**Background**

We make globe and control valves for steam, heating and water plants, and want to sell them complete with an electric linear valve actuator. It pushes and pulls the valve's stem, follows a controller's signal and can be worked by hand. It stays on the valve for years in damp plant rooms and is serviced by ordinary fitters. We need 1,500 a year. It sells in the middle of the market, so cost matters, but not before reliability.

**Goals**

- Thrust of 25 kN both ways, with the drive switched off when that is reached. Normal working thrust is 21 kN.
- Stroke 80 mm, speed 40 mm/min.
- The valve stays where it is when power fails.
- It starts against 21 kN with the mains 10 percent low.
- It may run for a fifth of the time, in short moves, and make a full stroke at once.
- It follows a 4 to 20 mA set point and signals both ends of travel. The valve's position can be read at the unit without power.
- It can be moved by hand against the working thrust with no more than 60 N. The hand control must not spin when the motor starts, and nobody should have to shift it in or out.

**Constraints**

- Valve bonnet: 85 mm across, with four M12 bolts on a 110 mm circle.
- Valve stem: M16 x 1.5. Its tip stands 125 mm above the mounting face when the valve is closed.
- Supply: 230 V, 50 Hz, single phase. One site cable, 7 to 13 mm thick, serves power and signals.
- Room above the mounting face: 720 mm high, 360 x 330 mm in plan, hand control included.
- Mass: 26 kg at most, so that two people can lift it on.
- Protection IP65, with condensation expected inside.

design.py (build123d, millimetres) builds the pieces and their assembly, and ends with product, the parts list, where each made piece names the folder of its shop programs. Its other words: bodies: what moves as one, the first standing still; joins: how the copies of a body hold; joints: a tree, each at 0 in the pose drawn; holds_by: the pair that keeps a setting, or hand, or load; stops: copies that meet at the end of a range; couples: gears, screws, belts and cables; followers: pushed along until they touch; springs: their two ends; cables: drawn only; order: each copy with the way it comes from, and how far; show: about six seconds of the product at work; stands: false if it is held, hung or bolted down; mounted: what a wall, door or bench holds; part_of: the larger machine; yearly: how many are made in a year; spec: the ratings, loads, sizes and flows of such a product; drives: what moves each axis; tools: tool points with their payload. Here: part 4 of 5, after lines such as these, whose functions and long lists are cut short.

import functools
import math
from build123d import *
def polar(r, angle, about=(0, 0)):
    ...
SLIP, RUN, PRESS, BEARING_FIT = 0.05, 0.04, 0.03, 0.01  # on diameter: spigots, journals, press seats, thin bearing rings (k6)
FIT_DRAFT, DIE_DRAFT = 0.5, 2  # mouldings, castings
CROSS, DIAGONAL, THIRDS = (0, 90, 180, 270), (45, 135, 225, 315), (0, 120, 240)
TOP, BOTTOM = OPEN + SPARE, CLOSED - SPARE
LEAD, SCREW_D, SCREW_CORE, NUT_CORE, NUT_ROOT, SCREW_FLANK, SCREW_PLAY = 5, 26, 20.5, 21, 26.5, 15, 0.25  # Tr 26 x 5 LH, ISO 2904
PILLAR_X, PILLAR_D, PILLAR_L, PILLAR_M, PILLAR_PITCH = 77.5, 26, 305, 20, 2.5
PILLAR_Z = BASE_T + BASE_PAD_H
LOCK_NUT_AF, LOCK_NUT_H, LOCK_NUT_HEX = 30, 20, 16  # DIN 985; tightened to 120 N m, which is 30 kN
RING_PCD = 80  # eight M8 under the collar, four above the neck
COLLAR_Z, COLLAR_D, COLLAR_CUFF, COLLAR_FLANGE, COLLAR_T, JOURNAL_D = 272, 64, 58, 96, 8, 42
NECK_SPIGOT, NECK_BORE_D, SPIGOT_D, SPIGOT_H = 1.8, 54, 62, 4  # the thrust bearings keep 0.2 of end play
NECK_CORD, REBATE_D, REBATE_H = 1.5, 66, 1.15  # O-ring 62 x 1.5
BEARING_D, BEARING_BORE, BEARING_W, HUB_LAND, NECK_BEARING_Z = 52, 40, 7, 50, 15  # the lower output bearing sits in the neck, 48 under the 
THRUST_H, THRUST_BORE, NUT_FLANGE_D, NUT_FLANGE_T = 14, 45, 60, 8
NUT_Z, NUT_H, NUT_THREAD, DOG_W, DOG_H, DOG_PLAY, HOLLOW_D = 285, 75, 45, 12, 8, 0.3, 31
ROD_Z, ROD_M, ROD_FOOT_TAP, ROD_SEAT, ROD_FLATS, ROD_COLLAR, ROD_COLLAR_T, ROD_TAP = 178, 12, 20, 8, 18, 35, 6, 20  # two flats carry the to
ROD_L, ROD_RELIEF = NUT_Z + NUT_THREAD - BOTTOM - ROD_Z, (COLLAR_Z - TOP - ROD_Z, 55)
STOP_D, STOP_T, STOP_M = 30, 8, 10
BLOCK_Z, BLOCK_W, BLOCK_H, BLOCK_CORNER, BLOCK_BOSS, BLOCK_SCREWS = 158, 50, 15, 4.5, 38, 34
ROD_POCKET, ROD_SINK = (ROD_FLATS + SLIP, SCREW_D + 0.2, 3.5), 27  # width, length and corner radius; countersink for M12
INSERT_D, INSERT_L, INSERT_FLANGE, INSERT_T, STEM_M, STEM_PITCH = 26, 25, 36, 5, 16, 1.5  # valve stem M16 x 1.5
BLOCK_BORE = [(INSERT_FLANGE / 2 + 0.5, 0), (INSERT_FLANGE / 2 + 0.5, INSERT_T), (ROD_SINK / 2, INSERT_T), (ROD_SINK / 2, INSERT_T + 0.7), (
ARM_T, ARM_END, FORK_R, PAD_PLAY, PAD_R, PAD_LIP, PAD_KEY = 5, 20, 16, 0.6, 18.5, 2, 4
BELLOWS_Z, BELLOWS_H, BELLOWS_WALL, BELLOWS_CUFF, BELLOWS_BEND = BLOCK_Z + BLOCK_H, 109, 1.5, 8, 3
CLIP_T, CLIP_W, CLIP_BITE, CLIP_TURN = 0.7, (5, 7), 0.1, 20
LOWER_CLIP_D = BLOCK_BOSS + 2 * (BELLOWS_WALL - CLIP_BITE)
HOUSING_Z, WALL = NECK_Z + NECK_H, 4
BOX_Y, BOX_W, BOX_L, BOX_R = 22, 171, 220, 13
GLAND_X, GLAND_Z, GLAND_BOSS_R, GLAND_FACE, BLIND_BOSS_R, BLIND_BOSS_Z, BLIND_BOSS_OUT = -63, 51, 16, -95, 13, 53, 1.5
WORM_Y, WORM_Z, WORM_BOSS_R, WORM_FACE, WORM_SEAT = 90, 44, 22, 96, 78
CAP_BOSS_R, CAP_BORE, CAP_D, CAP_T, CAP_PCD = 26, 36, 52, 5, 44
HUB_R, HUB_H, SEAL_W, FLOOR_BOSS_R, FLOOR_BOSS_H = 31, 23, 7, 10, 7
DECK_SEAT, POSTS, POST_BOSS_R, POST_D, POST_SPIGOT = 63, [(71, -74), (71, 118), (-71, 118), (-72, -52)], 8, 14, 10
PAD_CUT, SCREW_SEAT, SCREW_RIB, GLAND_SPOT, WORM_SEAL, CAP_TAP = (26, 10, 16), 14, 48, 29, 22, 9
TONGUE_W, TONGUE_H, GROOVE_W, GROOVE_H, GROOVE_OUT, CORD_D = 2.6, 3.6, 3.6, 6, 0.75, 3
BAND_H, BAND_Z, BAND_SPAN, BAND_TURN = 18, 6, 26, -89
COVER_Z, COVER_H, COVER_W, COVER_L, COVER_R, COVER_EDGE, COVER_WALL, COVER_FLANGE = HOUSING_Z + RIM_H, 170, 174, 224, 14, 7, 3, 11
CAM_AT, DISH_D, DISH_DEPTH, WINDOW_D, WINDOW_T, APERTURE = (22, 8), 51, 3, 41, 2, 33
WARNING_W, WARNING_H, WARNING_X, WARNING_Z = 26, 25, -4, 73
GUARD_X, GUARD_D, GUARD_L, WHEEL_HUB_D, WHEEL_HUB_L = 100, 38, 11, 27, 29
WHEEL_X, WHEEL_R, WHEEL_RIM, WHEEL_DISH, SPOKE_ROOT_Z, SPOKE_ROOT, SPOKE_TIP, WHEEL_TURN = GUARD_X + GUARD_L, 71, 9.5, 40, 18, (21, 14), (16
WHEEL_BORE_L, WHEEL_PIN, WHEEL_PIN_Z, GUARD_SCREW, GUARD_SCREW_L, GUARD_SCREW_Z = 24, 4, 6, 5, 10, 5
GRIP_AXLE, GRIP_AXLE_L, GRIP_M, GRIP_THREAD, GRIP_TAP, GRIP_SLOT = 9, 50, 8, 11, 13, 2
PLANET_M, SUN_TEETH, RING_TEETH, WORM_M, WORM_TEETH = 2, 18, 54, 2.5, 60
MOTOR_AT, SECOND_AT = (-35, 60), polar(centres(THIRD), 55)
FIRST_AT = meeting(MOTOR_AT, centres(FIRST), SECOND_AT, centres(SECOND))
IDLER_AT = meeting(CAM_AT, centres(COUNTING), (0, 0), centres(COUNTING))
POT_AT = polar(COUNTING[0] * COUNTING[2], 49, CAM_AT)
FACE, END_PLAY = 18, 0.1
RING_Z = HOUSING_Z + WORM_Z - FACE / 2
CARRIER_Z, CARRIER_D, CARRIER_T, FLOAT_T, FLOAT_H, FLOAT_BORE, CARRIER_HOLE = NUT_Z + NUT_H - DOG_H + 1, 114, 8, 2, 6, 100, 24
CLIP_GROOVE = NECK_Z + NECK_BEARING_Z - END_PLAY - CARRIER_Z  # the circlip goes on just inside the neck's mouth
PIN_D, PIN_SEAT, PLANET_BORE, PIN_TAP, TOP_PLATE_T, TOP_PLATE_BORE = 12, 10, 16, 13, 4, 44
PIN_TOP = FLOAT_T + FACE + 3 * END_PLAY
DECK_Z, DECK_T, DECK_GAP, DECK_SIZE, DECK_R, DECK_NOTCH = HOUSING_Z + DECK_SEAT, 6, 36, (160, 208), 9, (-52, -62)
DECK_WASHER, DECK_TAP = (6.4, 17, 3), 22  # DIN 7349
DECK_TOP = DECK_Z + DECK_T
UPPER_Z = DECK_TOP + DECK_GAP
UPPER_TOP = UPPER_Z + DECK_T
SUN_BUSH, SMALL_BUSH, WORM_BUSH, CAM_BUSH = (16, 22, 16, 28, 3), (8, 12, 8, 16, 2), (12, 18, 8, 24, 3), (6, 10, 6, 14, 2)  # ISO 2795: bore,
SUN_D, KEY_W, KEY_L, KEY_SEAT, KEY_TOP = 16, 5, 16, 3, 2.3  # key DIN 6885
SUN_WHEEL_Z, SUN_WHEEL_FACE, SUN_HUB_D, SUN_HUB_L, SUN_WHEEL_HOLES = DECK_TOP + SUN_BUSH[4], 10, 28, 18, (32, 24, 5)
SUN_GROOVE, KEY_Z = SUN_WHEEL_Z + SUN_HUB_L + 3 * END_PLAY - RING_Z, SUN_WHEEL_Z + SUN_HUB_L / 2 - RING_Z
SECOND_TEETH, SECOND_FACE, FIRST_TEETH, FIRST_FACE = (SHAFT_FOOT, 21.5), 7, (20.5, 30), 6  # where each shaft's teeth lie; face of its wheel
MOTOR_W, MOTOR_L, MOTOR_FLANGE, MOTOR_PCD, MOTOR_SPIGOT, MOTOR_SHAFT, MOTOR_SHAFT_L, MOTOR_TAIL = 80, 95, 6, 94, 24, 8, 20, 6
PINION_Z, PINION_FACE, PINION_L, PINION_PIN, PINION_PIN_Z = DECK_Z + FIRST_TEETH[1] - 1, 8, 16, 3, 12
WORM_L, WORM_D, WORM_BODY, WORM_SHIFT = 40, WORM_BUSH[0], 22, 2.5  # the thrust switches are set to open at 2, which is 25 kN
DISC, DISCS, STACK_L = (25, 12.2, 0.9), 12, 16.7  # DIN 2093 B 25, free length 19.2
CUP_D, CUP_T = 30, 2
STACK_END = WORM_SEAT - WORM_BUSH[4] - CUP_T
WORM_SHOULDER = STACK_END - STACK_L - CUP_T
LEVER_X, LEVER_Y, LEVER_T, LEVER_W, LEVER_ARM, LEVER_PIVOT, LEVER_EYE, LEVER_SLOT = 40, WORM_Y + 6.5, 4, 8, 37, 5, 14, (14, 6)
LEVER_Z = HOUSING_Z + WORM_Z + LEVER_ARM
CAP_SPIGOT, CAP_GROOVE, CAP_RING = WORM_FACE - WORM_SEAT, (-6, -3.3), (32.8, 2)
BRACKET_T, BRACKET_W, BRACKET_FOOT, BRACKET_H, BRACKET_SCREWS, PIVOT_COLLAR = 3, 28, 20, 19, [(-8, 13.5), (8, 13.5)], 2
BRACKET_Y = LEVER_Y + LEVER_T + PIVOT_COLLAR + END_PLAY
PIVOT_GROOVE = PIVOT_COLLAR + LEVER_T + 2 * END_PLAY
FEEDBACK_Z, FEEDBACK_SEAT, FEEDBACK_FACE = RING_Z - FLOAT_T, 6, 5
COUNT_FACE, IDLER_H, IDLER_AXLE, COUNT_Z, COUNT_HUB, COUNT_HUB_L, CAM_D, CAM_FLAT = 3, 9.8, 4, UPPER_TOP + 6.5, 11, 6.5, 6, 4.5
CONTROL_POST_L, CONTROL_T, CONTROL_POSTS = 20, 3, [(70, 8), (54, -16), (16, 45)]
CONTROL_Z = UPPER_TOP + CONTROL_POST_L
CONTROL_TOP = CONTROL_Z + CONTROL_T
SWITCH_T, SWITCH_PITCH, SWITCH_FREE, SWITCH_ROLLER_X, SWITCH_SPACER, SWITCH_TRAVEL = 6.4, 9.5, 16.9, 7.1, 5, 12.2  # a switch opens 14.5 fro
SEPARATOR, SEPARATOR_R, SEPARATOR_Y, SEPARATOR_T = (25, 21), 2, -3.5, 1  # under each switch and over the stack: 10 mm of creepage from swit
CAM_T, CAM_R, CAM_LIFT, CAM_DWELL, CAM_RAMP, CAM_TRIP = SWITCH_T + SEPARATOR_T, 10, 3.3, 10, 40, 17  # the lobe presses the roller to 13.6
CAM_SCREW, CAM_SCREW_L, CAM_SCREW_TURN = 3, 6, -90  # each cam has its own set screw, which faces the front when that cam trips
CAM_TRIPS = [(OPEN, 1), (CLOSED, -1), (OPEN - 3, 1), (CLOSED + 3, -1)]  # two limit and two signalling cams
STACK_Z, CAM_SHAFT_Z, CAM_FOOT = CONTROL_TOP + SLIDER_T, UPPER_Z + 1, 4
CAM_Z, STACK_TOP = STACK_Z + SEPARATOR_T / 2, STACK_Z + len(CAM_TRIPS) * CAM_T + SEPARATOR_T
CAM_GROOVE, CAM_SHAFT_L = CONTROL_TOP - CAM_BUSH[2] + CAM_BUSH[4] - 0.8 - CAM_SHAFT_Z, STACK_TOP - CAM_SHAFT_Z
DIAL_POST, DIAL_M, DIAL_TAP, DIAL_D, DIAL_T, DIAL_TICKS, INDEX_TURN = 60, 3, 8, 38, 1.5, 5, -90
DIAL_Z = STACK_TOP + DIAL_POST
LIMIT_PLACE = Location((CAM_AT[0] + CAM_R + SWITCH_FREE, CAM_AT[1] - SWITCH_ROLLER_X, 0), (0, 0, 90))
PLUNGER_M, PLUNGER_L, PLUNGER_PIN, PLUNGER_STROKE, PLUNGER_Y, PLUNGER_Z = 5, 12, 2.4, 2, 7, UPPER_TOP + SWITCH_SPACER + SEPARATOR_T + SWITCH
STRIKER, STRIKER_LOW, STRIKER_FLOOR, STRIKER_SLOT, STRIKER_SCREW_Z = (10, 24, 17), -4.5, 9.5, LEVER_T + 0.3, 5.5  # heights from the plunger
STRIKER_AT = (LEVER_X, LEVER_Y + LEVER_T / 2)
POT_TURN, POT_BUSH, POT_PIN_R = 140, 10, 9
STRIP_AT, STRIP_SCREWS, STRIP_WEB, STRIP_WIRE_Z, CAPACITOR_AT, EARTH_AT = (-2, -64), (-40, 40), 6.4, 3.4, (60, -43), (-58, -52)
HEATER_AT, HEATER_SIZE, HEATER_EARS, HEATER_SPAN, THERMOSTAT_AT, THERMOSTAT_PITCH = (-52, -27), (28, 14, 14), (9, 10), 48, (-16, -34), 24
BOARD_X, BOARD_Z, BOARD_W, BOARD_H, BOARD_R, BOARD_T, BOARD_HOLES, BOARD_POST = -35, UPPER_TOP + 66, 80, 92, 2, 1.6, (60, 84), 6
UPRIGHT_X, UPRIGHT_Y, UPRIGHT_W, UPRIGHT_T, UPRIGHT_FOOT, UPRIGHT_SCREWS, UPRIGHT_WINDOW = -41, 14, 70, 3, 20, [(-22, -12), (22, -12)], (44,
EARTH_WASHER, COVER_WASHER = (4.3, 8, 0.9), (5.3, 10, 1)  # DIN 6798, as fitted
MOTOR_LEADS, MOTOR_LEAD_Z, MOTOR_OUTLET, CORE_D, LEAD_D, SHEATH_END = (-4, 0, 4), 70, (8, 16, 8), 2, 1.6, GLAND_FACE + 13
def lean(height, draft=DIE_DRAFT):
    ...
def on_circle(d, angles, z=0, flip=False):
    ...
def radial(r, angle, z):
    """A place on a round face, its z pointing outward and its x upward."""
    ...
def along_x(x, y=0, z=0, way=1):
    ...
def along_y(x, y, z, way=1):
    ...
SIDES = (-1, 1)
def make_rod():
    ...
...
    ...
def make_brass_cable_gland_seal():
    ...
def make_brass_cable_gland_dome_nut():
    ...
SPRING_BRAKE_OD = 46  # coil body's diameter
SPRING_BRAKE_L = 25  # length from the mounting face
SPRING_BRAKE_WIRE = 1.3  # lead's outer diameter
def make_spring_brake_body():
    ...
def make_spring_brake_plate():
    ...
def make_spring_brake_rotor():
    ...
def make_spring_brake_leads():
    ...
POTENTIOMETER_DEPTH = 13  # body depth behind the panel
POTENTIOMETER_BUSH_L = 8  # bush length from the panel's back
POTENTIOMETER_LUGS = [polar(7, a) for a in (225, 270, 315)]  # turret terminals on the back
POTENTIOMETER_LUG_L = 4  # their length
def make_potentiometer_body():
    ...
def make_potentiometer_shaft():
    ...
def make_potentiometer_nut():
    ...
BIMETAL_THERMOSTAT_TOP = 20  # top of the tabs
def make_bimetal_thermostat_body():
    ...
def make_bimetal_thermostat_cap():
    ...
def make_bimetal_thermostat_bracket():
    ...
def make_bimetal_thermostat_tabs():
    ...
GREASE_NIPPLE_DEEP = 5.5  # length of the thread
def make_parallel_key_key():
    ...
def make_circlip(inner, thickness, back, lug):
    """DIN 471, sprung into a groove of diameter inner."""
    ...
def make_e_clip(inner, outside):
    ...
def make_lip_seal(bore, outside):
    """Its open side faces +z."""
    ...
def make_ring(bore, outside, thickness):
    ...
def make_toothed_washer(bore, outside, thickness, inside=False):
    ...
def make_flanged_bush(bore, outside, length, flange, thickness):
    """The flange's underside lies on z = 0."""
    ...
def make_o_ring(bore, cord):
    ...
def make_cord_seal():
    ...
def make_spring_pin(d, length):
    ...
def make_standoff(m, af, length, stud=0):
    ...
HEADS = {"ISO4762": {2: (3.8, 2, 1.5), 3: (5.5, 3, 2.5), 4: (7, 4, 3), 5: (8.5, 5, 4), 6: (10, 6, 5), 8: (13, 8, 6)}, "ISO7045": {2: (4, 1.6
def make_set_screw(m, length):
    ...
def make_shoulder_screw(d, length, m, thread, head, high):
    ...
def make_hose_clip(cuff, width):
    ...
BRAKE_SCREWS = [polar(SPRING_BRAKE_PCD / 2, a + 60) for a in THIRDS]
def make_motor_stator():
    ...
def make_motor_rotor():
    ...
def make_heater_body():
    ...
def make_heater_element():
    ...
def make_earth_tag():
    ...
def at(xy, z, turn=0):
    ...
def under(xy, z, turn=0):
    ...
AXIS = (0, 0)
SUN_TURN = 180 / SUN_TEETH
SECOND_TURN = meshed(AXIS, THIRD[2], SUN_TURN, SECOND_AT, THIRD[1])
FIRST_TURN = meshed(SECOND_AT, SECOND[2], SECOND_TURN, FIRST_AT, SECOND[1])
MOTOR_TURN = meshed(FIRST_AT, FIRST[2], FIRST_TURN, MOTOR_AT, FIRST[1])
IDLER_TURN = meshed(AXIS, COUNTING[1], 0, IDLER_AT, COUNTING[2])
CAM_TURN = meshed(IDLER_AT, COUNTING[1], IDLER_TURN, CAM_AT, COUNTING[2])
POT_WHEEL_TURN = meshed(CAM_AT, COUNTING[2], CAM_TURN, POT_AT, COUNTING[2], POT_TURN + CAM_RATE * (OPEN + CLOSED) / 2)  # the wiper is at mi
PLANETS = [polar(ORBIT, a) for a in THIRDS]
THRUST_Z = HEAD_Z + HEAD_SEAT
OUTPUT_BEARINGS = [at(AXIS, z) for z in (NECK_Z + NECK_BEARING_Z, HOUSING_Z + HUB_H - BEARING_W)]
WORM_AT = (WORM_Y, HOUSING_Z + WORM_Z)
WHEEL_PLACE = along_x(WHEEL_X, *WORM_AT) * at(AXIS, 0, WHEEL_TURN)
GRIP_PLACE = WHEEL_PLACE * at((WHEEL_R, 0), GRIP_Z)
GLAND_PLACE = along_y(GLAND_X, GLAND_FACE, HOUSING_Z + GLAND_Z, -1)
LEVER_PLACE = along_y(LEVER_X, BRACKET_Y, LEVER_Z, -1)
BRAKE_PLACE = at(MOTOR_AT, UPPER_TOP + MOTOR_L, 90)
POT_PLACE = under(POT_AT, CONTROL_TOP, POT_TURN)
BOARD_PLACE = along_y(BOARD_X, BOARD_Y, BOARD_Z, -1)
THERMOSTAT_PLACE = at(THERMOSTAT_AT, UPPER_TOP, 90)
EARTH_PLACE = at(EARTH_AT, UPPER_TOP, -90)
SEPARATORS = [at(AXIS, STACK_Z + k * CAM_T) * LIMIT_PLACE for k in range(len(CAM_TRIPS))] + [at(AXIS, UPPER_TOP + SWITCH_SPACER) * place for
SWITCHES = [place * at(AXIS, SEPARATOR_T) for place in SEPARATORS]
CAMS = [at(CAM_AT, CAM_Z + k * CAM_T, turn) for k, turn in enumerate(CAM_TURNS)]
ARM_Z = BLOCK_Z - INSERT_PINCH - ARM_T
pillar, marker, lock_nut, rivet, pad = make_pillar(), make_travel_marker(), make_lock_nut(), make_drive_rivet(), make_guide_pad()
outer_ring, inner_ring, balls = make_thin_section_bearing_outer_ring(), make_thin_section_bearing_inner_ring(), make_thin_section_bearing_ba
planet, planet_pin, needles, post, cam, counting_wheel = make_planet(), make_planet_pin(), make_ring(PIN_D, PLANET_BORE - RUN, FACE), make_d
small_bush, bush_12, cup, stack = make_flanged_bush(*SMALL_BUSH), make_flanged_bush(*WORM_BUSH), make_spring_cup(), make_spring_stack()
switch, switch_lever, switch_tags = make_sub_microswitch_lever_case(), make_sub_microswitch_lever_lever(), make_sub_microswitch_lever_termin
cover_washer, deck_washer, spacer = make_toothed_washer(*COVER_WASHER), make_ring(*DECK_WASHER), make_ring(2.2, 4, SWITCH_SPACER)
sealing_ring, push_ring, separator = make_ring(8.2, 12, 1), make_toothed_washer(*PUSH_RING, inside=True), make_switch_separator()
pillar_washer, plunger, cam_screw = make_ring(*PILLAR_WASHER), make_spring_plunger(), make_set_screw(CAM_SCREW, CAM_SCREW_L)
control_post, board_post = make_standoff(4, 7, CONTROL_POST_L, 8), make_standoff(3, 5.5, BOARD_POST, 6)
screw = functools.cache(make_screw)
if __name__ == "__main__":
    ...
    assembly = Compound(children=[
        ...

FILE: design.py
        at(AXIS, ROD_Z) * make_rod(),  # Rod-1
        at(AXIS, ROD_Z + ROD_L) * make_stop_washer(),  # Stop washer-1
        at(AXIS, ROD_Z + ROD_L + STOP_T) * screw("ISO10642", STOP_M, 25),  # Stop screw-1
        at(AXIS, BLOCK_Z) * make_coupling_block(),  # Coupling block-1
        under(AXIS, BLOCK_Z + BLOCK_BORE[3][1] + (ROD_SINK - HEADS["ISO10642"][ROD_M][0]) / 2) * screw("ISO10642", ROD_M, 30),  # Rod screw-1
        at(AXIS, BLOCK_Z) * make_stem_insert(),  # Stem insert-1
        at(AXIS, ARM_Z) * make_guide_arm(),  # Guide arm-1
        *[at((s * PILLAR_X, 0), ARM_Z + ARM_T / 2, s * 90) * pad for s in SIDES],  # Guide pad
        *[under(xy, ARM_Z) * screw("ISO4762", 8, 20) for xy in BLOCK_HOLES],  # Coupling screw
        at(AXIS, BELLOWS_Z) * make_bellows(),  # Bellows-1
        at(AXIS, BELLOWS_Z) * make_ring(LOWER_CLIP_D, LOWER_CLIP_D + 2 * CLIP_T, CLIP_W[0]),  # Lower clip-1

        at(AXIS, BELLOWS_Z + BELLOWS_H - CLIP_W[1], CLIP_TURN) * make_hose_clip(COLLAR_CUFF, CLIP_W[1]),  # Upper clip-1
        at(AXIS, HOUSING_Z) * make_housing(),  # Housing-1
        at(AXIS, HOUSING_Z - REBATE_H / 2) * make_o_ring(SPIGOT_D, NECK_CORD),  # Neck O-ring-1
        *[place * sealing_ring for place in on_circle(RING_PCD, CROSS, HOUSING_Z + FLOOR_BOSS_H)],  # Sealing ring
        *[place * screw("ISO4762", 8, 25) for place in on_circle(RING_PCD, CROSS, HOUSING_Z + FLOOR_BOSS_H + 1)],  # Housing screw
        at(AXIS, HOUSING_Z + BAND_Z, BAND_TURN) * Location((BAND_R, 0, 0), (0, DIE_DRAFT, 0)) * Location((-BAND_R, 0, 0)) * make_type_plate(),  # Type plate-1
        GLAND_PLACE * make_brass_cable_gland_body(),  # Gland body-1
        GLAND_PLACE * make_brass_cable_gland_seal(),  # Gland seal-1
        GLAND_PLACE * make_brass_cable_gland_dome_nut(),  # Gland nut-1
        *[place * outer_ring for place in OUTPUT_BEARINGS],  # Output bearing outer ring
        *[place * balls for place in OUTPUT_BEARINGS],  # Output bearing balls
        *[place * inner_ring for place in OUTPUT_BEARINGS],  # Output bearing inner ring
        at(AXIS, HOUSING_Z - SPIGOT_H) * make_lip_seal(BEARING_BORE, BEARING_D),  # Output seal-1
        at(AXIS, CARRIER_Z) * make_carrier(),  # Carrier-1
        at(AXIS, CARRIER_Z + CLIP_GROOVE - 1.8) * make_circlip(37.5, 1.75, 4.4, 6),  # Carrier circlip-1
        *[at(xy, FEEDBACK_Z) * planet_pin for xy in PLANETS],  # Planet pin
        *[at(xy, RING_Z + 2 * END_PLAY) * planet for xy in PLANETS],  # Planet
        *[at(xy, RING_Z + 2 * END_PLAY) * needles for xy in PLANETS],  # Needle cage
        at(AXIS, FEEDBACK_Z + PIN_TOP) * make_top_plate(),  # Top plate-1
        *[at(xy, FEEDBACK_Z + PIN_TOP + TOP_PLATE_T) * screw("ISO10642", 5, 12) for xy in PLANETS],  # Top plate screw
        at(AXIS, FEEDBACK_Z) * make_bearing_ring(),  # Bearing ring-1
        at(AXIS, RING_Z) * make_ring_gear(),  # Ring gear-1
        at(AXIS, FEEDBACK_Z) * make_ring(7.4, 22, FLOAT_T),  # Sun washer-1
        at(AXIS, RING_Z, SUN_TURN) * make_sun_shaft(),  # Sun shaft-1
        at(polar(SUN_D / 2 - KEY_SEAT, SUN_TURN), RING_Z + KEY_Z, SUN_TURN) * along_x(0) * make_parallel_key_key(),  # Sun key-1
        at(AXIS, SUN_WHEEL_Z, SUN_TURN) * make_sun_wheel(),  # Sun wheel-1
        at(AXIS, RING_Z + SUN_GROOVE + 0.05, SUN_TURN - 90) * make_circlip(15.2, 1, 2.2, 3.7),  # Sun circlip-1
        at(AXIS, DECK_Z) * make_gear_deck(),  # Gear deck-1
        at(AXIS, DECK_TOP) * make_flanged_bush(*SUN_BUSH),  # Sun bush-1
        *[place * small_bush for xy in (SECOND_AT, FIRST_AT) for place in (at(xy, DECK_TOP), under(xy, UPPER_Z))],  # Spur bush
        *[place * bush_12 for place in (along_x(WORM_SEAT, *WORM_AT, -1), along_x(-WORM_SEAT, *WORM_AT), under(AXIS, UPPER_Z))],  # Shaft bush
        at(SECOND_AT, DECK_Z, SECOND_TURN) * make_second_shaft(),  # Second shaft-1
        at(SECOND_AT, DECK_Z + SECOND_TEETH[1], SECOND_TURN) * make_second_wheel(),  # Second wheel-1
        at(FIRST_AT, DECK_Z, FIRST_TURN) * make_first_shaft(),  # First shaft-1
        at(FIRST_AT, DECK_Z + FIRST_TEETH[1], FIRST_TURN) * make_first_wheel(),  # First wheel-1
        *[at(xy, DECK_TOP) * post for xy in POSTS],  # Deck post
        at(AXIS, DECK_TOP) * make_gear_case(),  # Gear case-1
        at(AXIS, UPPER_Z) * make_motor_deck(),  # Motor deck-1
        *[at(xy, UPPER_TOP) * deck_washer for xy in POSTS],  # Deck washer
        *[at(xy, UPPER_TOP + DECK_WASHER[2]) * screw("ISO4762", 6, 70) for xy in POSTS],  # Deck screw
        at(MOTOR_AT, UPPER_TOP) * make_motor_stator(),  # Motor stator-1
        at(MOTOR_AT, UPPER_TOP, MOTOR_TURN) * make_motor_rotor(),  # Motor rotor-1
        at(MOTOR_AT, PINION_Z, MOTOR_TURN) * make_motor_pinion(),  # Motor pinion-1
        at(MOTOR_AT, PINION_Z + PINION_PIN_Z, MOTOR_TURN) * along_y(0, 0, 0) * make_spring_pin(PINION_PIN, 14),  # Pinion pin-1
        *[at(xy, UPPER_TOP + MOTOR_FLANGE) * screw("ISO4762", 5, 12) for xy in MOTOR_HOLES],  # Motor screw
        at(MOTOR_AT, UPPER_TOP + MOTOR_L, MOTOR_TURN) * make_spring_brake_rotor(),  # Brake disc-1
        BRAKE_PLACE * make_spring_brake_plate(),  # Brake plate-1
        BRAKE_PLACE * make_spring_brake_body(),  # Brake body-1
        BRAKE_PLACE * make_spring_brake_leads(),  # Brake leads-1
        *[at(xy, UPPER_TOP + MOTOR_L + SPRING_BRAKE_L) * screw("ISO4762", 3, 30) for xy in shifted(MOTOR_AT, BRAKE_SCREWS)],  # Brake screw
        along_x(0, *WORM_AT) * at(AXIS, 0, WHEEL_TURN) * make_worm(),  # Worm-1
        *[along_x(s * x, *WORM_AT, s * way) * cup for x, way in ((WORM_SHOULDER, 1), (STACK_END + CUP_T, -1)) for s in SIDES],  # Spring cup
        *[along_x(s * (STACK_END - STACK_L), *WORM_AT, s) * stack for s in SIDES],  # Disc spring stack
        along_x(-WORM_FACE, *WORM_AT, -1) * make_worm_cap(),  # Worm cap-1
        along_x(-WORM_FACE - sum(CAP_GROOVE) / 2, *WORM_AT) * make_o_ring(CAP_RING[0] - 0.4, CAP_RING[1]),  # Cap O-ring-1
        *[along_x(-WORM_FACE - CAP_T, y, HOUSING_Z + z, -1) * screw("ISO4762", 4, 12) for y, z in CAP_SCREWS],  # Cap screw
        along_x(WORM_FACE, *WORM_AT, -1) * make_lip_seal(WORM_D, WORM_SEAL),  # Worm seal-1
        along_x(GUARD_X, *WORM_AT) * make_seal_guard(),  # Seal guard-1
        along_y(GUARD_X + GUARD_SCREW_Z, WORM_Y + (WORM_D - RUN) / 2 + GUARD_SCREW_L, WORM_AT[1]) * make_set_screw(GUARD_SCREW, GUARD_SCREW_L),  # Guard screw-1
        WHEEL_PLACE * make_handwheel(),  # Handwheel-1
        WHEEL_PLACE * along_y(0, 0, WHEEL_PIN_Z) * make_spring_pin(WHEEL_PIN, 24),  # Wheel pin-1
        GRIP_PLACE * at(AXIS, 0.2) * make_crank_grip(),  # Crank grip-1
        GRIP_PLACE * make_grip_axle(),  # Grip axle-1
        at((LEVER_X, BRACKET_Y), DECK_TOP) * make_lever_bracket(),  # Lever bracket-1
        *[at(xy, DECK_TOP + BRACKET_T) * screw("ISO4762", 4, 8) for xy in BRACKET_HOLES],  # Bracket screw
        LEVER_PLACE * make_lever_pivot(),  # Lever pivot-1
        LEVER_PLACE * at(AXIS, PIVOT_COLLAR + END_PLAY) * make_sensing_lever(),  # Sensing lever-1
        LEVER_PLACE * at(AXIS, PIVOT_GROOVE + 0.02, 90) * make_e_clip(4, 9),  # Lever clip-1
        at(STRIKER_AT, PLUNGER_Z) * make_lever_head(),  # Lever head-1
        at(STRIKER_AT, PLUNGER_Z) * along_y(0, STRIKER[1] / 2, STRIKER_SCREW_Z) * screw("ISO4762", 3, 16),  # Head screw-1
        *[at(STRIKER_AT, PLUNGER_Z) * along_x(s * PLUNGER_L / 2, s * PLUNGER_Y, 0, s) * plunger for s in SIDES],  # Spring plunger
        at(AXIS, FEEDBACK_Z) * make_feedback_shaft(),  # Feedback shaft-1
        at(IDLER_AT, UPPER_TOP) * make_ring(IDLER_AXLE + 0.1, 8, 1),  # Idler washer-1
        at(IDLER_AT, UPPER_TOP + 1 + END_PLAY, IDLER_TURN) * make_idler_gear(),  # Idler gear-1
        at(IDLER_AT, UPPER_TOP) * make_shoulder_screw(IDLER_AXLE, IDLER_H + 2 * END_PLAY, 3, 6, 7, 3),  # Idler axle-1
        *[at(xy, COUNT_Z, turn) * counting_wheel for xy, turn in ((CAM_AT, CAM_TURN), (POT_AT, POT_WHEEL_TURN))],  # Counting wheel
        *[under(xy, COUNT_Z) * push_ring for xy in (CAM_AT, POT_AT)],  # Push-on ring
        *[at(xy, UPPER_TOP) * control_post for xy in CONTROL_POSTS],  # Control post
        at(AXIS, CONTROL_Z) * make_control_plate(),  # Control plate-1
        *[at(xy, CONTROL_TOP) * screw("ISO7045", 4, 8) for xy in CONTROL_POSTS],  # Plate screw
        at(CAM_AT, CONTROL_TOP) * make_flanged_bush(*CAM_BUSH),  # Cam bush-1
        at(CAM_AT, CAM_SHAFT_Z, CAM_TURN) * make_cam_shaft(),  # Cam shaft-1
        at(CAM_AT, CAM_SHAFT_Z + CAM_GROOVE + 0.02, -90) * make_e_clip(5, 11),  # Cam clip-1
        *[place * cam for place in CAMS],  # Cam
        *[place * radial((CAM_D - RUN) / 2 + CAM_SCREW_L, CAM_SCREW_TURN, CAM_T / 2) * cam_screw for place in CAMS],  # Cam screw
        at(CAM_AT, STACK_TOP) * make_standoff(DIAL_M, 5.5, DIAL_POST, 6),  # Dial post-1
        at(CAM_AT, DIAL_Z) * make_indicator_dial(),  # Indicator dial-1
        at(CAM_AT, DIAL_Z + DIAL_T) * screw("ISO7045", DIAL_M, 6),  # Dial screw-1
        *[place * switch for place in SWITCHES],  # Switch case
        *[place * switch_lever for place in SWITCHES],  # Switch lever
        *[place * switch_tags for place in SWITCHES],  # Switch tags
        *[place * separator for place in (*SEPARATORS, at(AXIS, STACK_TOP - SEPARATOR_T) * LIMIT_PLACE)],  # Switch separator
        *[at(xy, UPPER_TOP) * spacer for xy in THRUST_HOLES],  # Switch spacer
        *[at(xy, STACK_TOP) * screw("ISO4762", 2, 35) for xy in switch_holes(LIMIT_PLACE)],  # Stack screw
        at(AXIS, CONTROL_TOP) * LIMIT_PLACE * make_switch_plate(),  # Switch plate-1
        *[at(xy, PLUNGER_Z + SWITCH_T / 2) * screw("ISO7045", 2, 16) for xy in THRUST_HOLES],  # Switch screw
        *[at(xy, STACK_Z) * screw("ISO4762", 3, 8) for xy in SLIDER_HOLES],  # Setting screw
        POT_PLACE * make_potentiometer_body(),  # Potentiometer body-1
        under(POT_AT, CONTROL_TOP, POT_WHEEL_TURN) * make_potentiometer_shaft(),  # Potentiometer shaft-1
        POT_PLACE * make_potentiometer_nut(),  # Potentiometer nut-1
        at(CAPACITOR_AT, UPPER_TOP) * make_motor_capacitor_case(),  # Capacitor case-1
        at(CAPACITOR_AT, UPPER_TOP) * make_motor_capacitor_terminals(),  # Capacitor tags-1
        at(STRIP_AT, UPPER_TOP) * make_terminal_strip_housing(),  # Terminal strip body-1
        at(STRIP_AT, UPPER_TOP) * make_terminal_strip_tubes(),  # Terminal strip tubes-1
        at(STRIP_AT, UPPER_TOP) * make_terminal_strip_screws(),  # Terminal strip clamps-1
        *[at(xy, UPPER_TOP + STRIP_WEB) * screw("ISO7045", 2.5, 12) for xy in STRIP_HOLES],  # Strip screw
        at(HEATER_AT, UPPER_TOP) * make_heater_body(),  # Heater body-1
        at(HEATER_AT, UPPER_TOP) * make_heater_element(),  # Heater element-1
        THERMOSTAT_PLACE * make_bimetal_thermostat_body(),  # Thermostat body-1
        THERMOSTAT_PLACE * make_bimetal_thermostat_cap(),  # Thermostat cap-1
        THERMOSTAT_PLACE * make_bimetal_thermostat_bracket(),  # Thermostat bracket-1
        THERMOSTAT_PLACE * make_bimetal_thermostat_tabs(),  # Thermostat tabs-1
        *[at(xy, UPPER_TOP + z) * screw("ISO7045", 3, 8) for holes, z in ((HEATER_HOLES, 2), (THERMOSTAT_HOLES, 0.7)) for xy in holes],  # Heater screw
        EARTH_PLACE * make_earth_tag(),  # Earth tag-1
        at(EARTH_AT, UPPER_TOP + 0.8) * make_toothed_washer(*EARTH_WASHER),  # Earth washer-1
        at(EARTH_AT, UPPER_TOP + 0.8 + EARTH_WASHER[2]) * screw("ISO7045", 4, 8),  # Earth screw-1
        *[at(xy, UPPER_TOP + UPRIGHT_T) * screw("ISO7045", 4, 8) for xy in UPRIGHT_HOLES],  # Plate screw
        at((UPRIGHT_X, UPRIGHT_Y + UPRIGHT_T), UPPER_TOP, 180) * make_board_bracket(),  # Board bracket-1
        *[BOARD_PLACE * at(xy, -BOARD_POST) * board_post for xy in BOARD_SCREWS],  # Board post
        BOARD_PLACE * make_positioner_board(),  # Positioner board-1
        *[BOARD_PLACE * at(xy, BOARD_T) * screw("ISO7045", 3, 6) for xy in BOARD_SCREWS],  # Board screw
        at(AXIS, COVER_Z + (TONGUE_H + GROOVE_H) / 2) * make_cord_seal(),  # Cord seal-1
        at(AXIS, COVER_Z) * make_cover(),  # Cover-1
        at(CAM_AT, COVER_Z + COVER_H - DISH_DEPTH - WINDOW_T) * make_window(),  # Window-1
        Location((WARNING_X, BOX_Y - COVER_L / 2 + lean(WARNING_Z - COVER_FLANGE), COVER_Z + WARNING_Z), (90 - DIE_DRAFT, 0, 0)) * make_warning_plate(),  # Warning plate-1
        *[at(xy, COVER_Z + COVER_FLANGE) * cover_washer for xy in CORNERS],  # Cover washer
        *[at(xy, COVER_Z + COVER_FLANGE + COVER_WASHER[2]) * screw("ISO4762", 5, 20) for xy in CORNERS],  # Cover screw
    ])


# Wiring


def wire(colour, *points, d=LEAD_D):
    """A core that runs straight from point to point and takes each corner at a little over three diameters' radius."""
    points = [Vector(p) for p in points]
    ways = [(b - a).normalized() for a, b in zip(points, points[1:])]
    stations = [(points[0], ways[0])]
    for corner, before, after in zip(points[1:], ways, ways[1:]):
        back = 3.2 * d * math.tan(math.radians(before.get_angle(after)) / 2)
        stations += [(corner - before * back, before), (corner + after * back, after)]
    stations.append((points[-1], ways[-1]))
    return {"d": d, "finish": f"{colour} plastic", "through": [["frame", [round(v, 2) for v in p], [round(v, 3) for v in way]] for p, way in stations]}


def spot(place, *local):
    return tuple((place * Location(local)).position)


POLES = [STRIP_AT[0] + (k - (TERMINAL_STRIP_POLES - 1) / 2) * TERMINAL_STRIP_PITCH for k in range(TERMINAL_STRIP_POLES)]
POLE_Z, SITE_Y, LOOM_Y, LOOM_X, LOOM_Z = UPPER_TOP + STRIP_WIRE_Z, STRIP_AT[1] - 16, STRIP_AT[1] + 15, 70, UPPER_TOP + 89
CORE_PITCH, RISER_Y, FRONT_Y = 1.1 * CORE_D, -72, -18
COM, NO, NC = SUB_MICROSWITCH_LEVER_TX
SITE_COLOURS = ["brown", "blue", "red", "red", "white", "white", "grey", "grey", "grey", "grey", "orange", "orange"]


def riser(column, row):
    """From the end of the sheath into the cable pocket, below the decks' corner."""
    x, z, y = GLAND_X + (1.5 - column) * CORE_PITCH, HOUSING_Z + GLAND_Z + (1.5 - row) * CORE_PITCH, RISER_Y + (row - 1.5) * CORE_PITCH
    return [(x, SHEATH_END, z), (x, y, z)]


def site_core(k):
    start, z = riser(k // 4, k % 4), POLE_Z + 13 + k * CORE_PITCH
    return wire(SITE_COLOURS[k], *start, (*start[1][:2], z), (POLES[k], SITE_Y, z), (POLES[k], SITE_Y, POLE_Z), (POLES[k], STRIP_AT[1] - 3, POLE_Z), d=CORE_D)


def earth_core():
    start, z = riser(3, 0), UPPER_TOP + 1.8
    return wire("green", *start, (*start[1][:2], z - 36), (EARTH_AT[0], start[1][1], z - 14), (EARTH_AT[0], start[1][1], z), spot(EARTH_PLACE, 9, 0, 1.8), d=CORE_D)


def pole(k, z):
    """Out of the strip's inner side, and up to z."""
    return [(POLES[k], STRIP_AT[1] + 3, POLE_Z), (POLES[k], LOOM_Y, POLE_Z), (POLES[k], LOOM_Y, z)]


def plug(name, k, y=FRONT_Y):
    """From y into a pin of the board."""
    x, face, z = spot(BOARD_PLACE, *board_pin(name, k), BOARD_T + (11 if name in ("motor", "brake and switches") else 1))
    return [(x, y, z), (x, face, z)]


def limit_tag(k, tag, x=LOOM_X):
    """From x onto a tag of a cam switch."""
    tip = spot(SWITCHES[k], tag, -8, SWITCH_T / 2)
    return [(x, *tip[1:]), tip]


def drop(end, z):
    """From height z down onto a tag."""
    return [(*end[:2], z), end]


def thrust_tag(k, tag, z):
    return drop(spot(SWITCHES[k], tag, -7, SWITCH_T / 2 + 1.6), z)


def capacitor_tag(side, row, z):
    return drop((CAPACITOR_AT[0] + side * MOTOR_CAPACITOR_POLES / 2, CAPACITOR_AT[1] + row * 3.5, UPPER_TOP + MOTOR_CAPACITOR_H + 9), z)


def motor_lead(k):
    x, y, z = MOTOR_AT[0] + MOTOR_W / 2 + 4, MOTOR_AT[1] + MOTOR_LEADS[k], UPPER_TOP + MOTOR_LEAD_Z
    return [(x + 11, y, z), (x, y, z)]


def heater_end(side, z):
    return drop((HEATER_AT[0] + side * (HEATER_SPAN / 2 - 1.5), HEATER_AT[1], UPPER_TOP + HEATER_SIZE[2] / 2 + 1), z)


def thermostat_tab(side, z):
    return drop(spot(THERMOSTAT_PLACE, side * 6, 0, BIMETAL_THERMOSTAT_TOP), z)


def loom():
    low, high = (plug(name, 0)[0][2] for name in ("mains", "command"))
    tags = [limit_tag(k, COM)[0][2] for k in range(len(CAM_TRIPS))]
    cores = [wire(SITE_COLOURS[2 * j + k], *pole(2 * j + k, z), *plug(name, k, FRONT_Y - 6)) for j, (name, z) in enumerate((("mains", low), ("stop", low + 4), ("command", high))) for k in (0, 1)]
    for k, tag, way in ((2, COM, 0), (2, NO, 1), (3, COM, 0), (3, NO, 1)):  # signalling contacts
        y, x = FRONT_Y - 2 * way, LOOM_X - 2 + 2 * way
        cores.append(wire("grey", *pole(2 + 2 * k + way, tags[k]), (POLES[-1], y, tags[k]), (x, y, tags[k]), *limit_tag(k, tag, x)))
    cores += [wire("orange", *pole(10 + k, high - 3 * k), (POLES[6], FRONT_Y - 12, high - 3 * k), *plug("command", 2 + k, FRONT_Y - 2 * k), d=1.2) for k in (0, 1)]
    cores += [wire("brown", *pole(0, low + 9), *thermostat_tab(-1, low + 9)), wire("brown", *thermostat_tab(1, low - 1)[::-1], *heater_end(1, low - 1)), wire("blue", *pole(1, low + 6), *heater_end(-1, low + 6))]
    for k, colour, thrust, side in ((0, "black", 5, -1), (1, "violet", 4, 1)):  # open, close
        y, x = FRONT_Y - 2 * k, LOOM_X + 2 * k
        cores.append(wire(colour, *plug("motor", k, y)[::-1], (x, y, tags[k]), *limit_tag(k, COM, x)))
        cores.append(wire(colour, *limit_tag(k, NC, x + 2)[::-1], *([] if k else [(x + 2, POT_AT[1] + 28, tags[k])]), *thrust_tag(thrust, COM, tags[k])))
        cores.append(wire("pink", *limit_tag(k, NO, LOOM_X + 6)[::-1], (LOOM_X + 6, y - 6, tags[k]), *plug("brake and switches", 2, y - 6)))
        cores.append(wire("pink", *thrust_tag(thrust, NO, STACK_TOP + 5)[::-1], (POLES[10], y - 6, STACK_TOP + 5), *plug("brake and switches", 3, y - 6)))
        cores.append(wire(colour, *thrust_tag(thrust, NC, LOOM_Z)[::-1], *capacitor_tag(side, 1, LOOM_Z)))
        cores.append(wire(colour, *capacitor_tag(side, -1, LOOM_Z + 4)[::-1], (*motor_lead(2 * k)[0][:2], LOOM_Z + 4), *motor_lead(2 * k)))
    neutral, bend = plug("motor", 2, FRONT_Y - 4)[::-1], motor_lead(1)[0]
    cores.append(wire("blue", *neutral, (*neutral[1][:2], bend[2]), (0, FRONT_Y, bend[2]), (bend[0], bend[1] - 14, bend[2]), *motor_lead(1)))
    for k in range(3):  # potentiometer
        y = FRONT_Y + 2 * k
        cores.append(wire("yellow", *drop(spot(POT_PLACE, *POTENTIOMETER_LUGS[k], -POTENTIOMETER_DEPTH - POTENTIOMETER_LUG_L), high)[::-1], (POLES[-1] - 3 * k, y, high), *plug("feedback", k, y), d=1.2))
    for k in (0, 1):  # brake
        x, y, z = spot(BRAKE_PLACE, (2 * k - 1) * 0.7, -SPRING_BRAKE_OD / 2 - 14.75, 12.1)
        side, end = x + 7 - 2 * k, plug("brake and switches", k, FRONT_Y - 2 + 2 * k)
        cores.append(wire("red", (x, y, z), (side, y, z), (side, end[0][1], z), (side, *end[0][1:]), *end, d=SPRING_BRAKE_WIRE))
    # The site's cable is drawn from the gland's mouth inward only
    sheath = wire("black", spot(GLAND_PLACE, 0, 0, 0.9 * BRASS_CABLE_GLAND_H), (GLAND_X, SHEATH_END, HOUSING_Z + GLAND_Z), d=BRASS_CABLE_GLAND_CMAX)
    return [*(site_core(k) for k in range(TERMINAL_STRIP_POLES)), earth_core(), *cores, sheath]


# Product

GREY, STEEL, ZINC, BLACK = "#b4b7bb paint", "bright steel", "zinc steel", "black plastic"
GEAR_STEEL, ALUMINIUM, ACETAL, SHEET_STEEL, FREE_STEEL = "case-hardening steel 16MnCr5", "aluminium 6061-T6", "acetal (POM)", "mild steel S235", "free-cutting steel 11SMnPb30"
X, Y, Z, BACK_X, FRONT, BELOW = [1, 0, 0], [0, 1, 0], [0, 0, 1], [-1, 0, 0], [0, -1, 0], [0, 0, -1]
SUN_RATIO = 1 + RING_TEETH / SUN_TEETH
HAND_FEED = LEAD * (1 - 1 / SUN_RATIO) / WORM_TEETH  # mm a turn of the handwheel; a worm of more starts would not lock the ring against the motor


def copies(name, *numbers):
    return [f"{name}-{k}" for k in numbers or (1,)]


def every(name, count):
    return copies(name, *range(1, count + 1))


def each(*names, k=1):
    return [f"{name}-{k}" for name in names]


def thread(male, d, pitch, low, high, xy=AXIS):
    return {"male": male, "d": d, "pitch": pitch, "from": [*xy, low], "to": [*xy, high]}


def made(name, material, finish, **more):
    return {name: {"folder": name.lower().replace(" ", "_"), "material": material, "finish": finish, **more}}


def bought(name, what, material, finish, grams, **more):
    return {name: {"bought": what, "material": material, "finish": finish, "grams": grams, **more}}


def unit(name, what, *parts):
    return {k: v for part, material, finish, grams, *threads in parts for k, v in bought(f"{name} {part}", what, material, finish, grams, **({"threads": threads} if threads else {})).items()}


def bush(name, sizes, grams):
    return bought(name, "flanged sintered bronze bush {} x {} x {}, flange {} x {}".format(*sizes), "sintered bronze", "bronze", grams)


def hinge(name, on, xy, z, axis=Z, **more):
    return {"name": name, "type": "hinge", "on": on, "moves": name, "at": [*xy, z], "axis": axis, **more}


def mesh(follows, drive, ratio, wheel, driver, **more):
    return {"follows": follows, "drive": drive, "ratio": ratio, "between": each(wheel, driver), **more}


def put(what, way=None, travel=0, **more):
    return {"put": what.split(",") if isinstance(what, str) else what, **({"from": way, "travel": travel} if way else {}), **more}


def group(name, *steps):
    return {"group": name, "steps": list(steps)}


OUTPUT_PARTS = ("Output bearing outer ring", "Output bearing balls", "Output bearing inner ring")
SWITCH_PARTS, SWITCH_NUMBERS, PLANET_NUMBERS = ("Switch case", "Switch lever", "Switch tags"), range(1, len(SWITCHES) + 1), range(1, len(PLANETS) + 1)
CLAMPS = [(x - STRIP_AT[0], s * TERMINAL_STRIP_SY) for x in POLES for s in SIDES]

# Rod screw (10.9, 85 N m), stop screw, top plate screws, cam and guard screws, dial post, grip axle and idler axle go in with thread locker.
STANDARD_PARTS = {
    "Collar screw": "ISO4762 M8x25", "Thrust screw": "ISO4762 M8x65", "Stop screw": "ISO10642 M10x25", "Coupling screw": "ISO4762 M8x20", "Housing screw": "ISO4762 M8x25",
    "Top plate screw": "ISO10642 M5x12", "Deck screw": "ISO4762 M6x70", "Motor screw": "ISO4762 M5x12", "Brake screw": "ISO4762 M3x30", "Cap screw": "ISO4762 M4x12",
    "Bracket screw": "ISO4762 M4x8", "Plate screw": "ISO7045 M4x8", "Dial screw": "ISO7045 M3x6", "Stack screw": "ISO4762 M2x35", "Switch screw": "ISO7045 M2x16",
    "Heater screw": "ISO7045 M3x8", "Board screw": "ISO7045 M3x6", "Cover screw": "ISO4762 M5x20", "Setting screw": "ISO4762 M3x8", "Earth screw": "ISO7045 M4x8",
    "Guard screw": "ISO4026 M5x10", "Cam screw": "ISO4026 M3x6", "Rod screw": "ISO10642 M12x30", "Head screw": "ISO4762 M3x16", "Neck O-ring": "ORING 62x1.5", "Lever clip": "DIN6799 4", "Cam clip": "DIN6799 5",
}  # fmt: skip
SCREW_FINISH = {"Cover screw": "stainless steel", **dict.fromkeys(("Collar screw", "Thrust screw", "Coupling screw", "Cap screw"), ZINC)}

product = {
    "name": "Electric linear valve actuator, 25 kN",
    "yearly": 1500,
    "pieces": {
        **made("Base flange", "ductile iron", GREY, threads=[thread(False, PILLAR_M, PILLAR_PITCH, 0, PILLAR_Z, (s * PILLAR_X, 0)) for s in SIDES]),
        **made("Pillar", "stainless steel 303", "grey steel", threads=[thread(True, PILLAR_M, PILLAR_PITCH, -22, -5), thread(True, PILLAR_M, PILLAR_PITCH, PILLAR_L + 19, PILLAR_L + 46)]),
        **made("Crosshead", "aluminium A356", GREY),  # in temper T6
        **made("Collar", "ductile iron", GREY),
        **made("Neck", ALUMINIUM, GREY),
        **made("Rating plate", "aluminium 5052-H32", "black paint"),
        **made("Drive nut", "phosphor bronze", "bronze"),
        **made("Rod", "stainless steel 420", "stainless steel"),
        **made("Stop washer", FREE_STEEL, STEEL),
        **made("Coupling block", "steel C45", ZINC),
        **made("Stem insert", FREE_STEEL, ZINC, threads=[thread(False, STEM_M, STEM_PITCH, -INSERT_L, INSERT_T)]),
        **made("Guide arm", "alloy steel 42CrMo4", ZINC),
        **made("Guide pad", ACETAL, "#9a9078 plastic"),
        **made("Bellows", "rubber CR", "black rubber"),
        **made("Housing", "aluminium A356", GREY),
        **made("Type plate", "aluminium 5052-H32", "black paint"),
        **made("Carrier", "steel C45", STEEL),
        **made("Planet pin", GEAR_STEEL, "ground steel"),
        **made("Planet", GEAR_STEEL, STEEL),
        **made("Top plate", SHEET_STEEL, STEEL),
        **made("Bearing ring", ACETAL, "white plastic"),
        **made("Ring gear", "ductile iron", "cast iron"),
        **{k: v for name in ("Sun shaft", "Second shaft", "First shaft", "Motor pinion", "Worm", "Spring cup") for k, v in made(name, GEAR_STEEL, STEEL).items()},
        **{k: v for name in ("Sun wheel", "Second wheel", "First wheel") for k, v in made(name, "steel C45", STEEL).items()},
        **{k: v for name in ("Gear deck", "Motor deck", "Deck post", "Lever head") for k, v in made(name, ALUMINIUM, "aluminium").items()},
        **made("Gear case", "PA6-GF30", BLACK),
        **made("Worm cap", ALUMINIUM, GREY),
        **made("Seal guard", ALUMINIUM, "black paint"),
        **made("Handwheel", "aluminium A356", "black paint"),
        **made("Crank grip", ACETAL, BLACK),
        **made("Grip axle", "stainless steel 420", "stainless steel", threads=[thread(True, GRIP_M, 1.25, -GRIP_THREAD, -2)]),
        **{k: v for name in ("Lever bracket", "Sensing lever", "Switch plate", "Control plate", "Board bracket") for k, v in made(name, SHEET_STEEL, ZINC).items()},
        **{k: v for name in ("Lever pivot", "Feedback shaft") for k, v in made(name, FREE_STEEL, STEEL).items()},
        **made("Cam shaft", FREE_STEEL, STEEL),
        **made("Cam", "sintered steel", "grey steel"),
        **made("Switch separator", "PC V0", "white plastic"),
        **{k: v for name in ("Idler gear", "Counting wheel") for k, v in made(name, ACETAL, "white plastic").items()},
        **made("Indicator dial", "aluminium 5052-H32", "aluminium"),
        **made("Positioner board", "FR4", "green"),
        **made("Cover", "aluminium A380", GREY),
        **made("Window", "PC", "clear"),
        **made("Warning plate", "aluminium 5052-H32", "black paint"),
        **{name: {"bought": size, **({"finish": SCREW_FINISH[name]} if name in SCREW_FINISH else {})} for name, size in STANDARD_PARTS.items()},
        **bought("Pillar nut", "lock nut DIN 985 M20", "stainless steel", "grey steel", 65, threads=[thread(False, PILLAR_M, PILLAR_PITCH, 0, LOCK_NUT_H)]),
        **bought("Pillar washer", "washer ISO 8738 20 x 30 x 4", "stainless steel", "stainless steel", 12),
        **bought("Spring plunger", "spring plunger M5 x 12 with pin, stroke 2, 5 to 13 N, thread-locking patch", "stainless steel", "stainless steel", 1.1, threads=[thread(True, PLUNGER_M, 0.8, 0, -PLUNGER_L)]),
        **bought("Grease nipple", "grease nipple M6, DIN 71412 B, 45 degrees", ZINC, ZINC, 6.1, threads=[thread(True, 6, 1, -GREASE_NIPPLE_DEEP, 0)]),
        **bought("Strip screw", "nylon pan head screw M2.5 x 12", "PA6", "white plastic", 0.1, threads=[thread(True, 2.5, 0.45, 0, -12)]),
        **bought("Travel marker", "self-adhesive PVC tape 12 x 0.15, black", "PVC", BLACK, 0.2),
        **bought("Sealing ring", "flat sealing ring DIN 7603 8 x 12 x 1, copper, for M8", "copper", "copper", 0.5),
        **bought("Cover washer", "serrated lock washer DIN 6798 A 5.3", "stainless steel", "stainless steel", 0.3),  # bites through the paint, and so earths the cover
        **bought("Earth washer", "serrated lock washer DIN 6798 A 4.3", "stainless steel", "stainless steel", 0.2),
        **bought("Push-on ring", "push-on retaining ring for a 6 mm shaft", "spring steel", "blackened steel", 0.2, flexible=True),
        **bought("Drive rivet", "grooved drive stud ISO 8746 2 x 5", "stainless steel", "stainless steel", 0.2),
        **unit("Thrust bearing", "thrust ball bearing 51109, 45 x 65 x 14", ("seat", "bearing steel 100Cr6", "ground steel", 51.8), ("balls", "bearing steel 100Cr6", STEEL, 35), ("washer", "bearing steel 100Cr6", "ground steel", 53.2)),
        **unit("Output bearing", "thin section bearing 40 x 52 x 7, radial, 3.4 kN", ("outer ring", "bearing steel", "ground steel", 15.1), ("balls", "steel balls in a brass cage", "brass", 3.5), ("inner ring", "bearing steel", "ground steel", 13.3)),
        **bought("Wheel pin", "spring pin ISO 8752 4 x 24", "spring steel", "blackened steel", 1.5),
        **bought("Pinion pin", "spring pin ISO 8752 3 x 14", "spring steel", "blackened steel", 0.5),
        **bought("Lower clip", "stepless low-profile hose clip 41, band 5", "stainless steel", "stainless steel", 3.6),
        **bought("Upper clip", "worm-drive hose clip 50 to 70, band 7", "stainless steel", "stainless steel", 13),
        **unit("Gland", "brass cable gland M20 x 1.5, cable 7 to 13 mm, IP68", ("body", "brass", "nickel", 27.6, thread(True, 20, 1.5, 0, -BRASS_CABLE_GLAND_TL)), ("seal", "rubber", "black rubber", 1.5), ("nut", "brass", "nickel", 18)),
        **bought("Output seal", "shaft seal 40 x 52 x 7, NBR", "rubber NBR", "black rubber", 11),
        **bought("Worm seal", "shaft seal 12 x 22 x 7, NBR", "rubber NBR", "black rubber", 3),
        **bought("Cap O-ring", "O-ring 32 x 2, NBR", "rubber NBR", "black rubber", 0.4),
        **bought("Cord seal", "sealing cord 3 mm, NBR, joined to a ring", "rubber NBR", "black rubber", 7),
        **bought("Carrier circlip", "external circlip DIN 471 40 x 1.75", "spring steel", "blackened steel", 6, flexible=True),
        **bought("Sun circlip", "external circlip DIN 471 16 x 1", "spring steel", "blackened steel", 0.7, flexible=True),
        **bought("Needle cage", "needle roller cage K 12 x 16 x 18", "bearing steel 100Cr6", STEEL, 8),
        **bought("Idler washer", "shim ring DIN 988 4 x 8 x 1", "spring steel", STEEL, 0.3),
        **bush("Sun bush", SUN_BUSH, 24),
        **bush("Spur bush", SMALL_BUSH, 4.5),
        **bush("Shaft bush", WORM_BUSH, 11),
        **bush("Cam bush", CAM_BUSH, 3),
        **bought("Deck washer", "heavy washer DIN 7349 6.4 x 17 x 3", ZINC, ZINC, 4.6),
        **bought("Sun washer", "large washer DIN 9021 7.4 x 22 x 2, brass", "brass", "brass", 5.7),
        **bought("Sun key", "parallel key DIN6885 A 5 x 5 x 16, steel C45", "steel C45", STEEL, 2.9),
        **unit("Motor", "reversing capacitor motor 230 V 90 W at S2 10 min or S4 25%, 2750 rpm, starting torque 0.28 N m, 80 square, with thermal switch and brake face", ("stator", "aluminium, electrical steel and copper", "aluminium", 1950, *[thread(False, 3, 0.5, MOTOR_L, MOTOR_L - 8, xy) for xy in BRAKE_SCREWS]), ("rotor", "steel", STEEL, 640)),
        # The screw locks itself; the brake stops the motor and backs the handwheel. It slips at 70 N m on the nut, about 31 kN, which limits what a hand can put on the valve.
        **unit("Brake", "spring-applied brake 0.18 N m, 205 V DC, bore 6, 46 x 25", ("body", SHEET_STEEL, ZINC, 148), ("plate", SHEET_STEEL, "grey steel", 29), ("disc", "steel hub, aluminium disc with linings", "black linings", 13), ("leads", "copper wire in silicone", "red silicone", 0.2)),
        **bought("Disc spring stack", "twelve disc springs DIN 2093 B 25, laid alternately, free length 19.2, 145 N/mm", "spring steel", "blackened steel", 32),
        **bought("Idler axle", "shoulder screw 4 x 10, M3", "stainless steel", "stainless steel", 2, threads=[thread(True, 3, 0.5, -6, 0)]),
        **bought("Control post", "hexagon standoff M4 x 20 + 8, male and female", "brass", "nickel", 7, threads=[thread(True, 4, 0.7, -8, 0), thread(False, 4, 0.7, CONTROL_POST_L, CONTROL_POST_L - 8)]),
        **bought("Board post", "hexagon standoff M3 x 6 + 6, male and female", "brass", "nickel", 1.4, threads=[thread(True, 3, 0.5, -6, 0), thread(False, 3, 0.5, BOARD_POST, 1)]),
        **bought("Dial post", "hexagon standoff M3 x 60 + 6, male and female", "brass", "nickel", 13, threads=[thread(True, DIAL_M, 0.5, -6, 0), thread(False, DIAL_M, 0.5, DIAL_POST, DIAL_POST - 6)]),
        **bought("Switch spacer", "spacer sleeve 2.2 x 4 x 5", "brass", "nickel", 0.4),
        **unit("Switch", "subminiature microswitch with lever, roller, 20 x 10, 5 A, solder", ("case", "pbt", BLACK, 1.3), ("lever", "stainless steel 301", "stainless steel", 0.25), ("tags", "brass", "silver-plated", 0.28)),
        **unit("Potentiometer", "precision potentiometer 22 mm, conductive plastic, sealed, 5k, 340 degrees, 1% linear, 10 million turns, D shaft 20", ("body", "pbt and brass", "blue plastic", 12, thread(True, POT_BUSH, 0.75, 1, POTENTIOMETER_BUSH_L)), ("shaft", "stainless steel", "stainless steel", 4.4), ("nut", "nickel brass", "nickel", 2, thread(False, POT_BUSH, 0.75, CONTROL_T, CONTROL_T + 2.5))),
        **unit("Capacitor", "motor run capacitor 8 uF 450 V, 30 x 70, tags, M8 stud", ("case", "pp filled with film and resin", "white plastic", 57, thread(True, 8, 1.25, -MOTOR_CAPACITOR_STUD_L, 0)), ("tags", "tinned brass", "tinned", 2.9)),
        **unit("Terminal strip", "terminal strip, 12 poles, 2.5 mm2, 450 V, 24 A", ("body", "pa6", "white plastic", 10.6), ("tubes", "brass", "brass", 11.5, *[thread(False, 2.5, 0.45, 4.8, 5.419, xy) for xy in CLAMPS]), ("clamps", ZINC, ZINC, 4.6, *[thread(True, 2.5, 0.45, 4.8, 9.75, xy) for xy in CLAMPS])),
        **unit("Heater", "PTC heater 230 V 20 W, self-limiting, with thermal fuse", ("body", "aluminium", "gold anodised aluminium", 11), ("element", "ceramic", "white ceramic", 5)),
        **unit("Thermostat", "bimetal disc thermostat, 40 C, opens when hot, 10 A", ("body", "phenolic", BLACK, 2.4), ("cap", "aluminium", "aluminium", 0.8), ("bracket", ZINC, ZINC, 1.5), ("tabs", "tinned brass", "tin", 1.4)),
        **bought("Earth tag", "ring terminal M4, 1.5 mm2", "copper", "tin", 0.7),
    },
    "bodies": {
        "frame": ["Base flange-1"],  # the output bearings' balls stand with it, and the thrust bearings' go with the carrier
        "stroke": each("Rod", "Stop washer", "Stop screw", "Coupling block", "Rod screw", "Stem insert", "Guide arm", "Lower clip") + every("Guide pad", 2) + every("Coupling screw", 4),
        "ring": each("Ring gear", "Bearing ring"),  # the bearing ring floats between ring and carrier
        "carrier": every("Thrust bearing washer", 2) + every("Thrust bearing balls", 2) + each("Drive nut", "Carrier", "Carrier circlip", "Top plate", "Sun washer", "Feedback shaft") + every("Planet pin", 3) + every("Top plate screw", 3) + every("Output bearing inner ring", 2),
        **{f"planet {k}": each("Planet", "Needle cage", k=k) for k in PLANET_NUMBERS},  # the cage turns with its planet
        "sun": each("Sun shaft", "Sun key", "Sun circlip", "Sun wheel"),
        "second shaft": each("Second shaft", "Second wheel"),
        "first shaft": each("First shaft", "First wheel"),
        "motor": each("Motor rotor", "Motor pinion", "Pinion pin", "Brake disc"),
        "worm shift": every("Spring cup", 2),  # only the cup on the loaded side is carried along, the other follows on its spring
        "handwheel": each("Worm", "Seal guard", "Guard screw", "Handwheel", "Wheel pin", "Grip axle"),
        "grip": ["Crank grip-1"],
        "sensing lever": each("Sensing lever", "Lever head", "Head screw") + every("Spring plunger", 2),
        "idler": ["Idler gear-1"],
        "cam shaft": each("Cam shaft", "Counting wheel", "Cam clip", "Dial post", "Indicator dial", "Dial screw", "Push-on ring") + every("Cam", len(CAM_TRIPS)) + every("Cam screw", len(CAM_TRIPS)),
        "transmitter": ["Potentiometer shaft-1", "Counting wheel-2", "Push-on ring-2"],
        **{f"switch {k}": [f"Switch lever-{k}"] for k in SWITCH_NUMBERS},
    },
    "joins": [
        *[[a, b, "press"] for a, b in (
            *[(f"Drive rivet-{k}", "Neck-1") for k in (1, 2)], *[(f"Thrust bearing washer-{k}", "Drive nut-1") for k in (1, 2)],
            ("Output bearing outer ring-1", "Neck-1"), *[(f"Output bearing inner ring-{k}", "Carrier-1") for k in (1, 2)], ("Output seal-1", "Housing-1"),
            *[(f"Planet pin-{k}", "Carrier-1") for k in PLANET_NUMBERS], ("Feedback shaft-1", "Carrier-1"),
            ("Sun bush-1", "Gear deck-1"), *[(f"Spur bush-{k}", "Gear deck-1" if k % 2 else "Motor deck-1") for k in range(1, 5)], ("Sun key-1", "Sun shaft-1"),
            ("Shaft bush-1", "Housing-1"), ("Shaft bush-2", "Worm cap-1"), ("Shaft bush-3", "Motor deck-1"), ("Cam bush-1", "Control plate-1"), ("Worm seal-1", "Housing-1"),
            ("Second wheel-1", "Second shaft-1"), ("First wheel-1", "First shaft-1"), ("Pinion pin-1", "Motor pinion-1"), ("Wheel pin-1", "Handwheel-1"),
            ("Lever pivot-1", "Lever bracket-1"), ("Counting wheel-1", "Cam shaft-1"), ("Counting wheel-2", "Potentiometer shaft-1"),
            ("Push-on ring-1", "Cam shaft-1"), ("Push-on ring-2", "Potentiometer shaft-1"),
        )],  # fmt: skip
        *[[f"Travel marker-{k}", "Pillar-2", "glue"] for k in (1, 2)],
        ["Upper clip-1", "Bellows-1", "clamp"],
        ["Bellows-1", "Collar-1", "press"],  # the upper clip squeezes this cuff on, as the lower clip does the other on the coupling block
        ["Type plate-1", "Housing-1", "glue"],
        ["Window-1", "Cover-1", "glue"],
        ["Warning plate-1", "Cover-1", "glue"],
    ],
    "joints": [
        {"name": "stroke", "type": "slide", "on": "frame", "moves": "stroke", "at": [0, 0, NUT_Z], "axis": Z, "range": [BOTTOM, TOP]},
        {"name": "worm shift", "type": "slide", "on": "frame", "moves": "worm shift", "at": [0, *WORM_AT], "axis": X, "range": [-WORM_SHIFT, WORM_SHIFT], "holds_by": "load"},
        hinge("handwheel", "worm shift", (0, WORM_AT[0]), WORM_AT[1], X),
        hinge("grip", "handwheel", tuple(GRIP_PLACE.position)[:2], GRIP_PLACE.position.Z, X),
        hinge("ring", "frame", AXIS, RING_Z),
        hinge("carrier", "frame", AXIS, THRUST_Z + THRUST_H / 2),
        *[hinge(f"planet {k}", "carrier", xy, RING_Z + FACE / 2) for k, xy in zip(PLANET_NUMBERS, PLANETS)],
        hinge("sun", "frame", AXIS, DECK_Z),
        hinge("second shaft", "frame", SECOND_AT, DECK_TOP),
        hinge("first shaft", "frame", FIRST_AT, DECK_TOP),
        hinge("motor", "frame", MOTOR_AT, UPPER_TOP),
        hinge("sensing lever", "frame", (LEVER_X, LEVER_Y + LEVER_T / 2), LEVER_Z, Y),
        hinge("idler", "frame", IDLER_AT, UPPER_TOP + 1),
        hinge("cam shaft", "frame", CAM_AT, CONTROL_Z),
        hinge("transmitter", "frame", POT_AT, CONTROL_Z),
        *[hinge(f"switch {k}", "frame", xyz[:2], xyz[2], BELOW, range=[0, SWITCH_TRAVEL]) for k, place in zip(SWITCH_NUMBERS, SWITCHES) for xyz in [spot(place, SUB_MICROSWITCH_LEVER_HX, SUB_MICROSWITCH_LEVER_HY, SWITCH_T / 2)]],
    ],
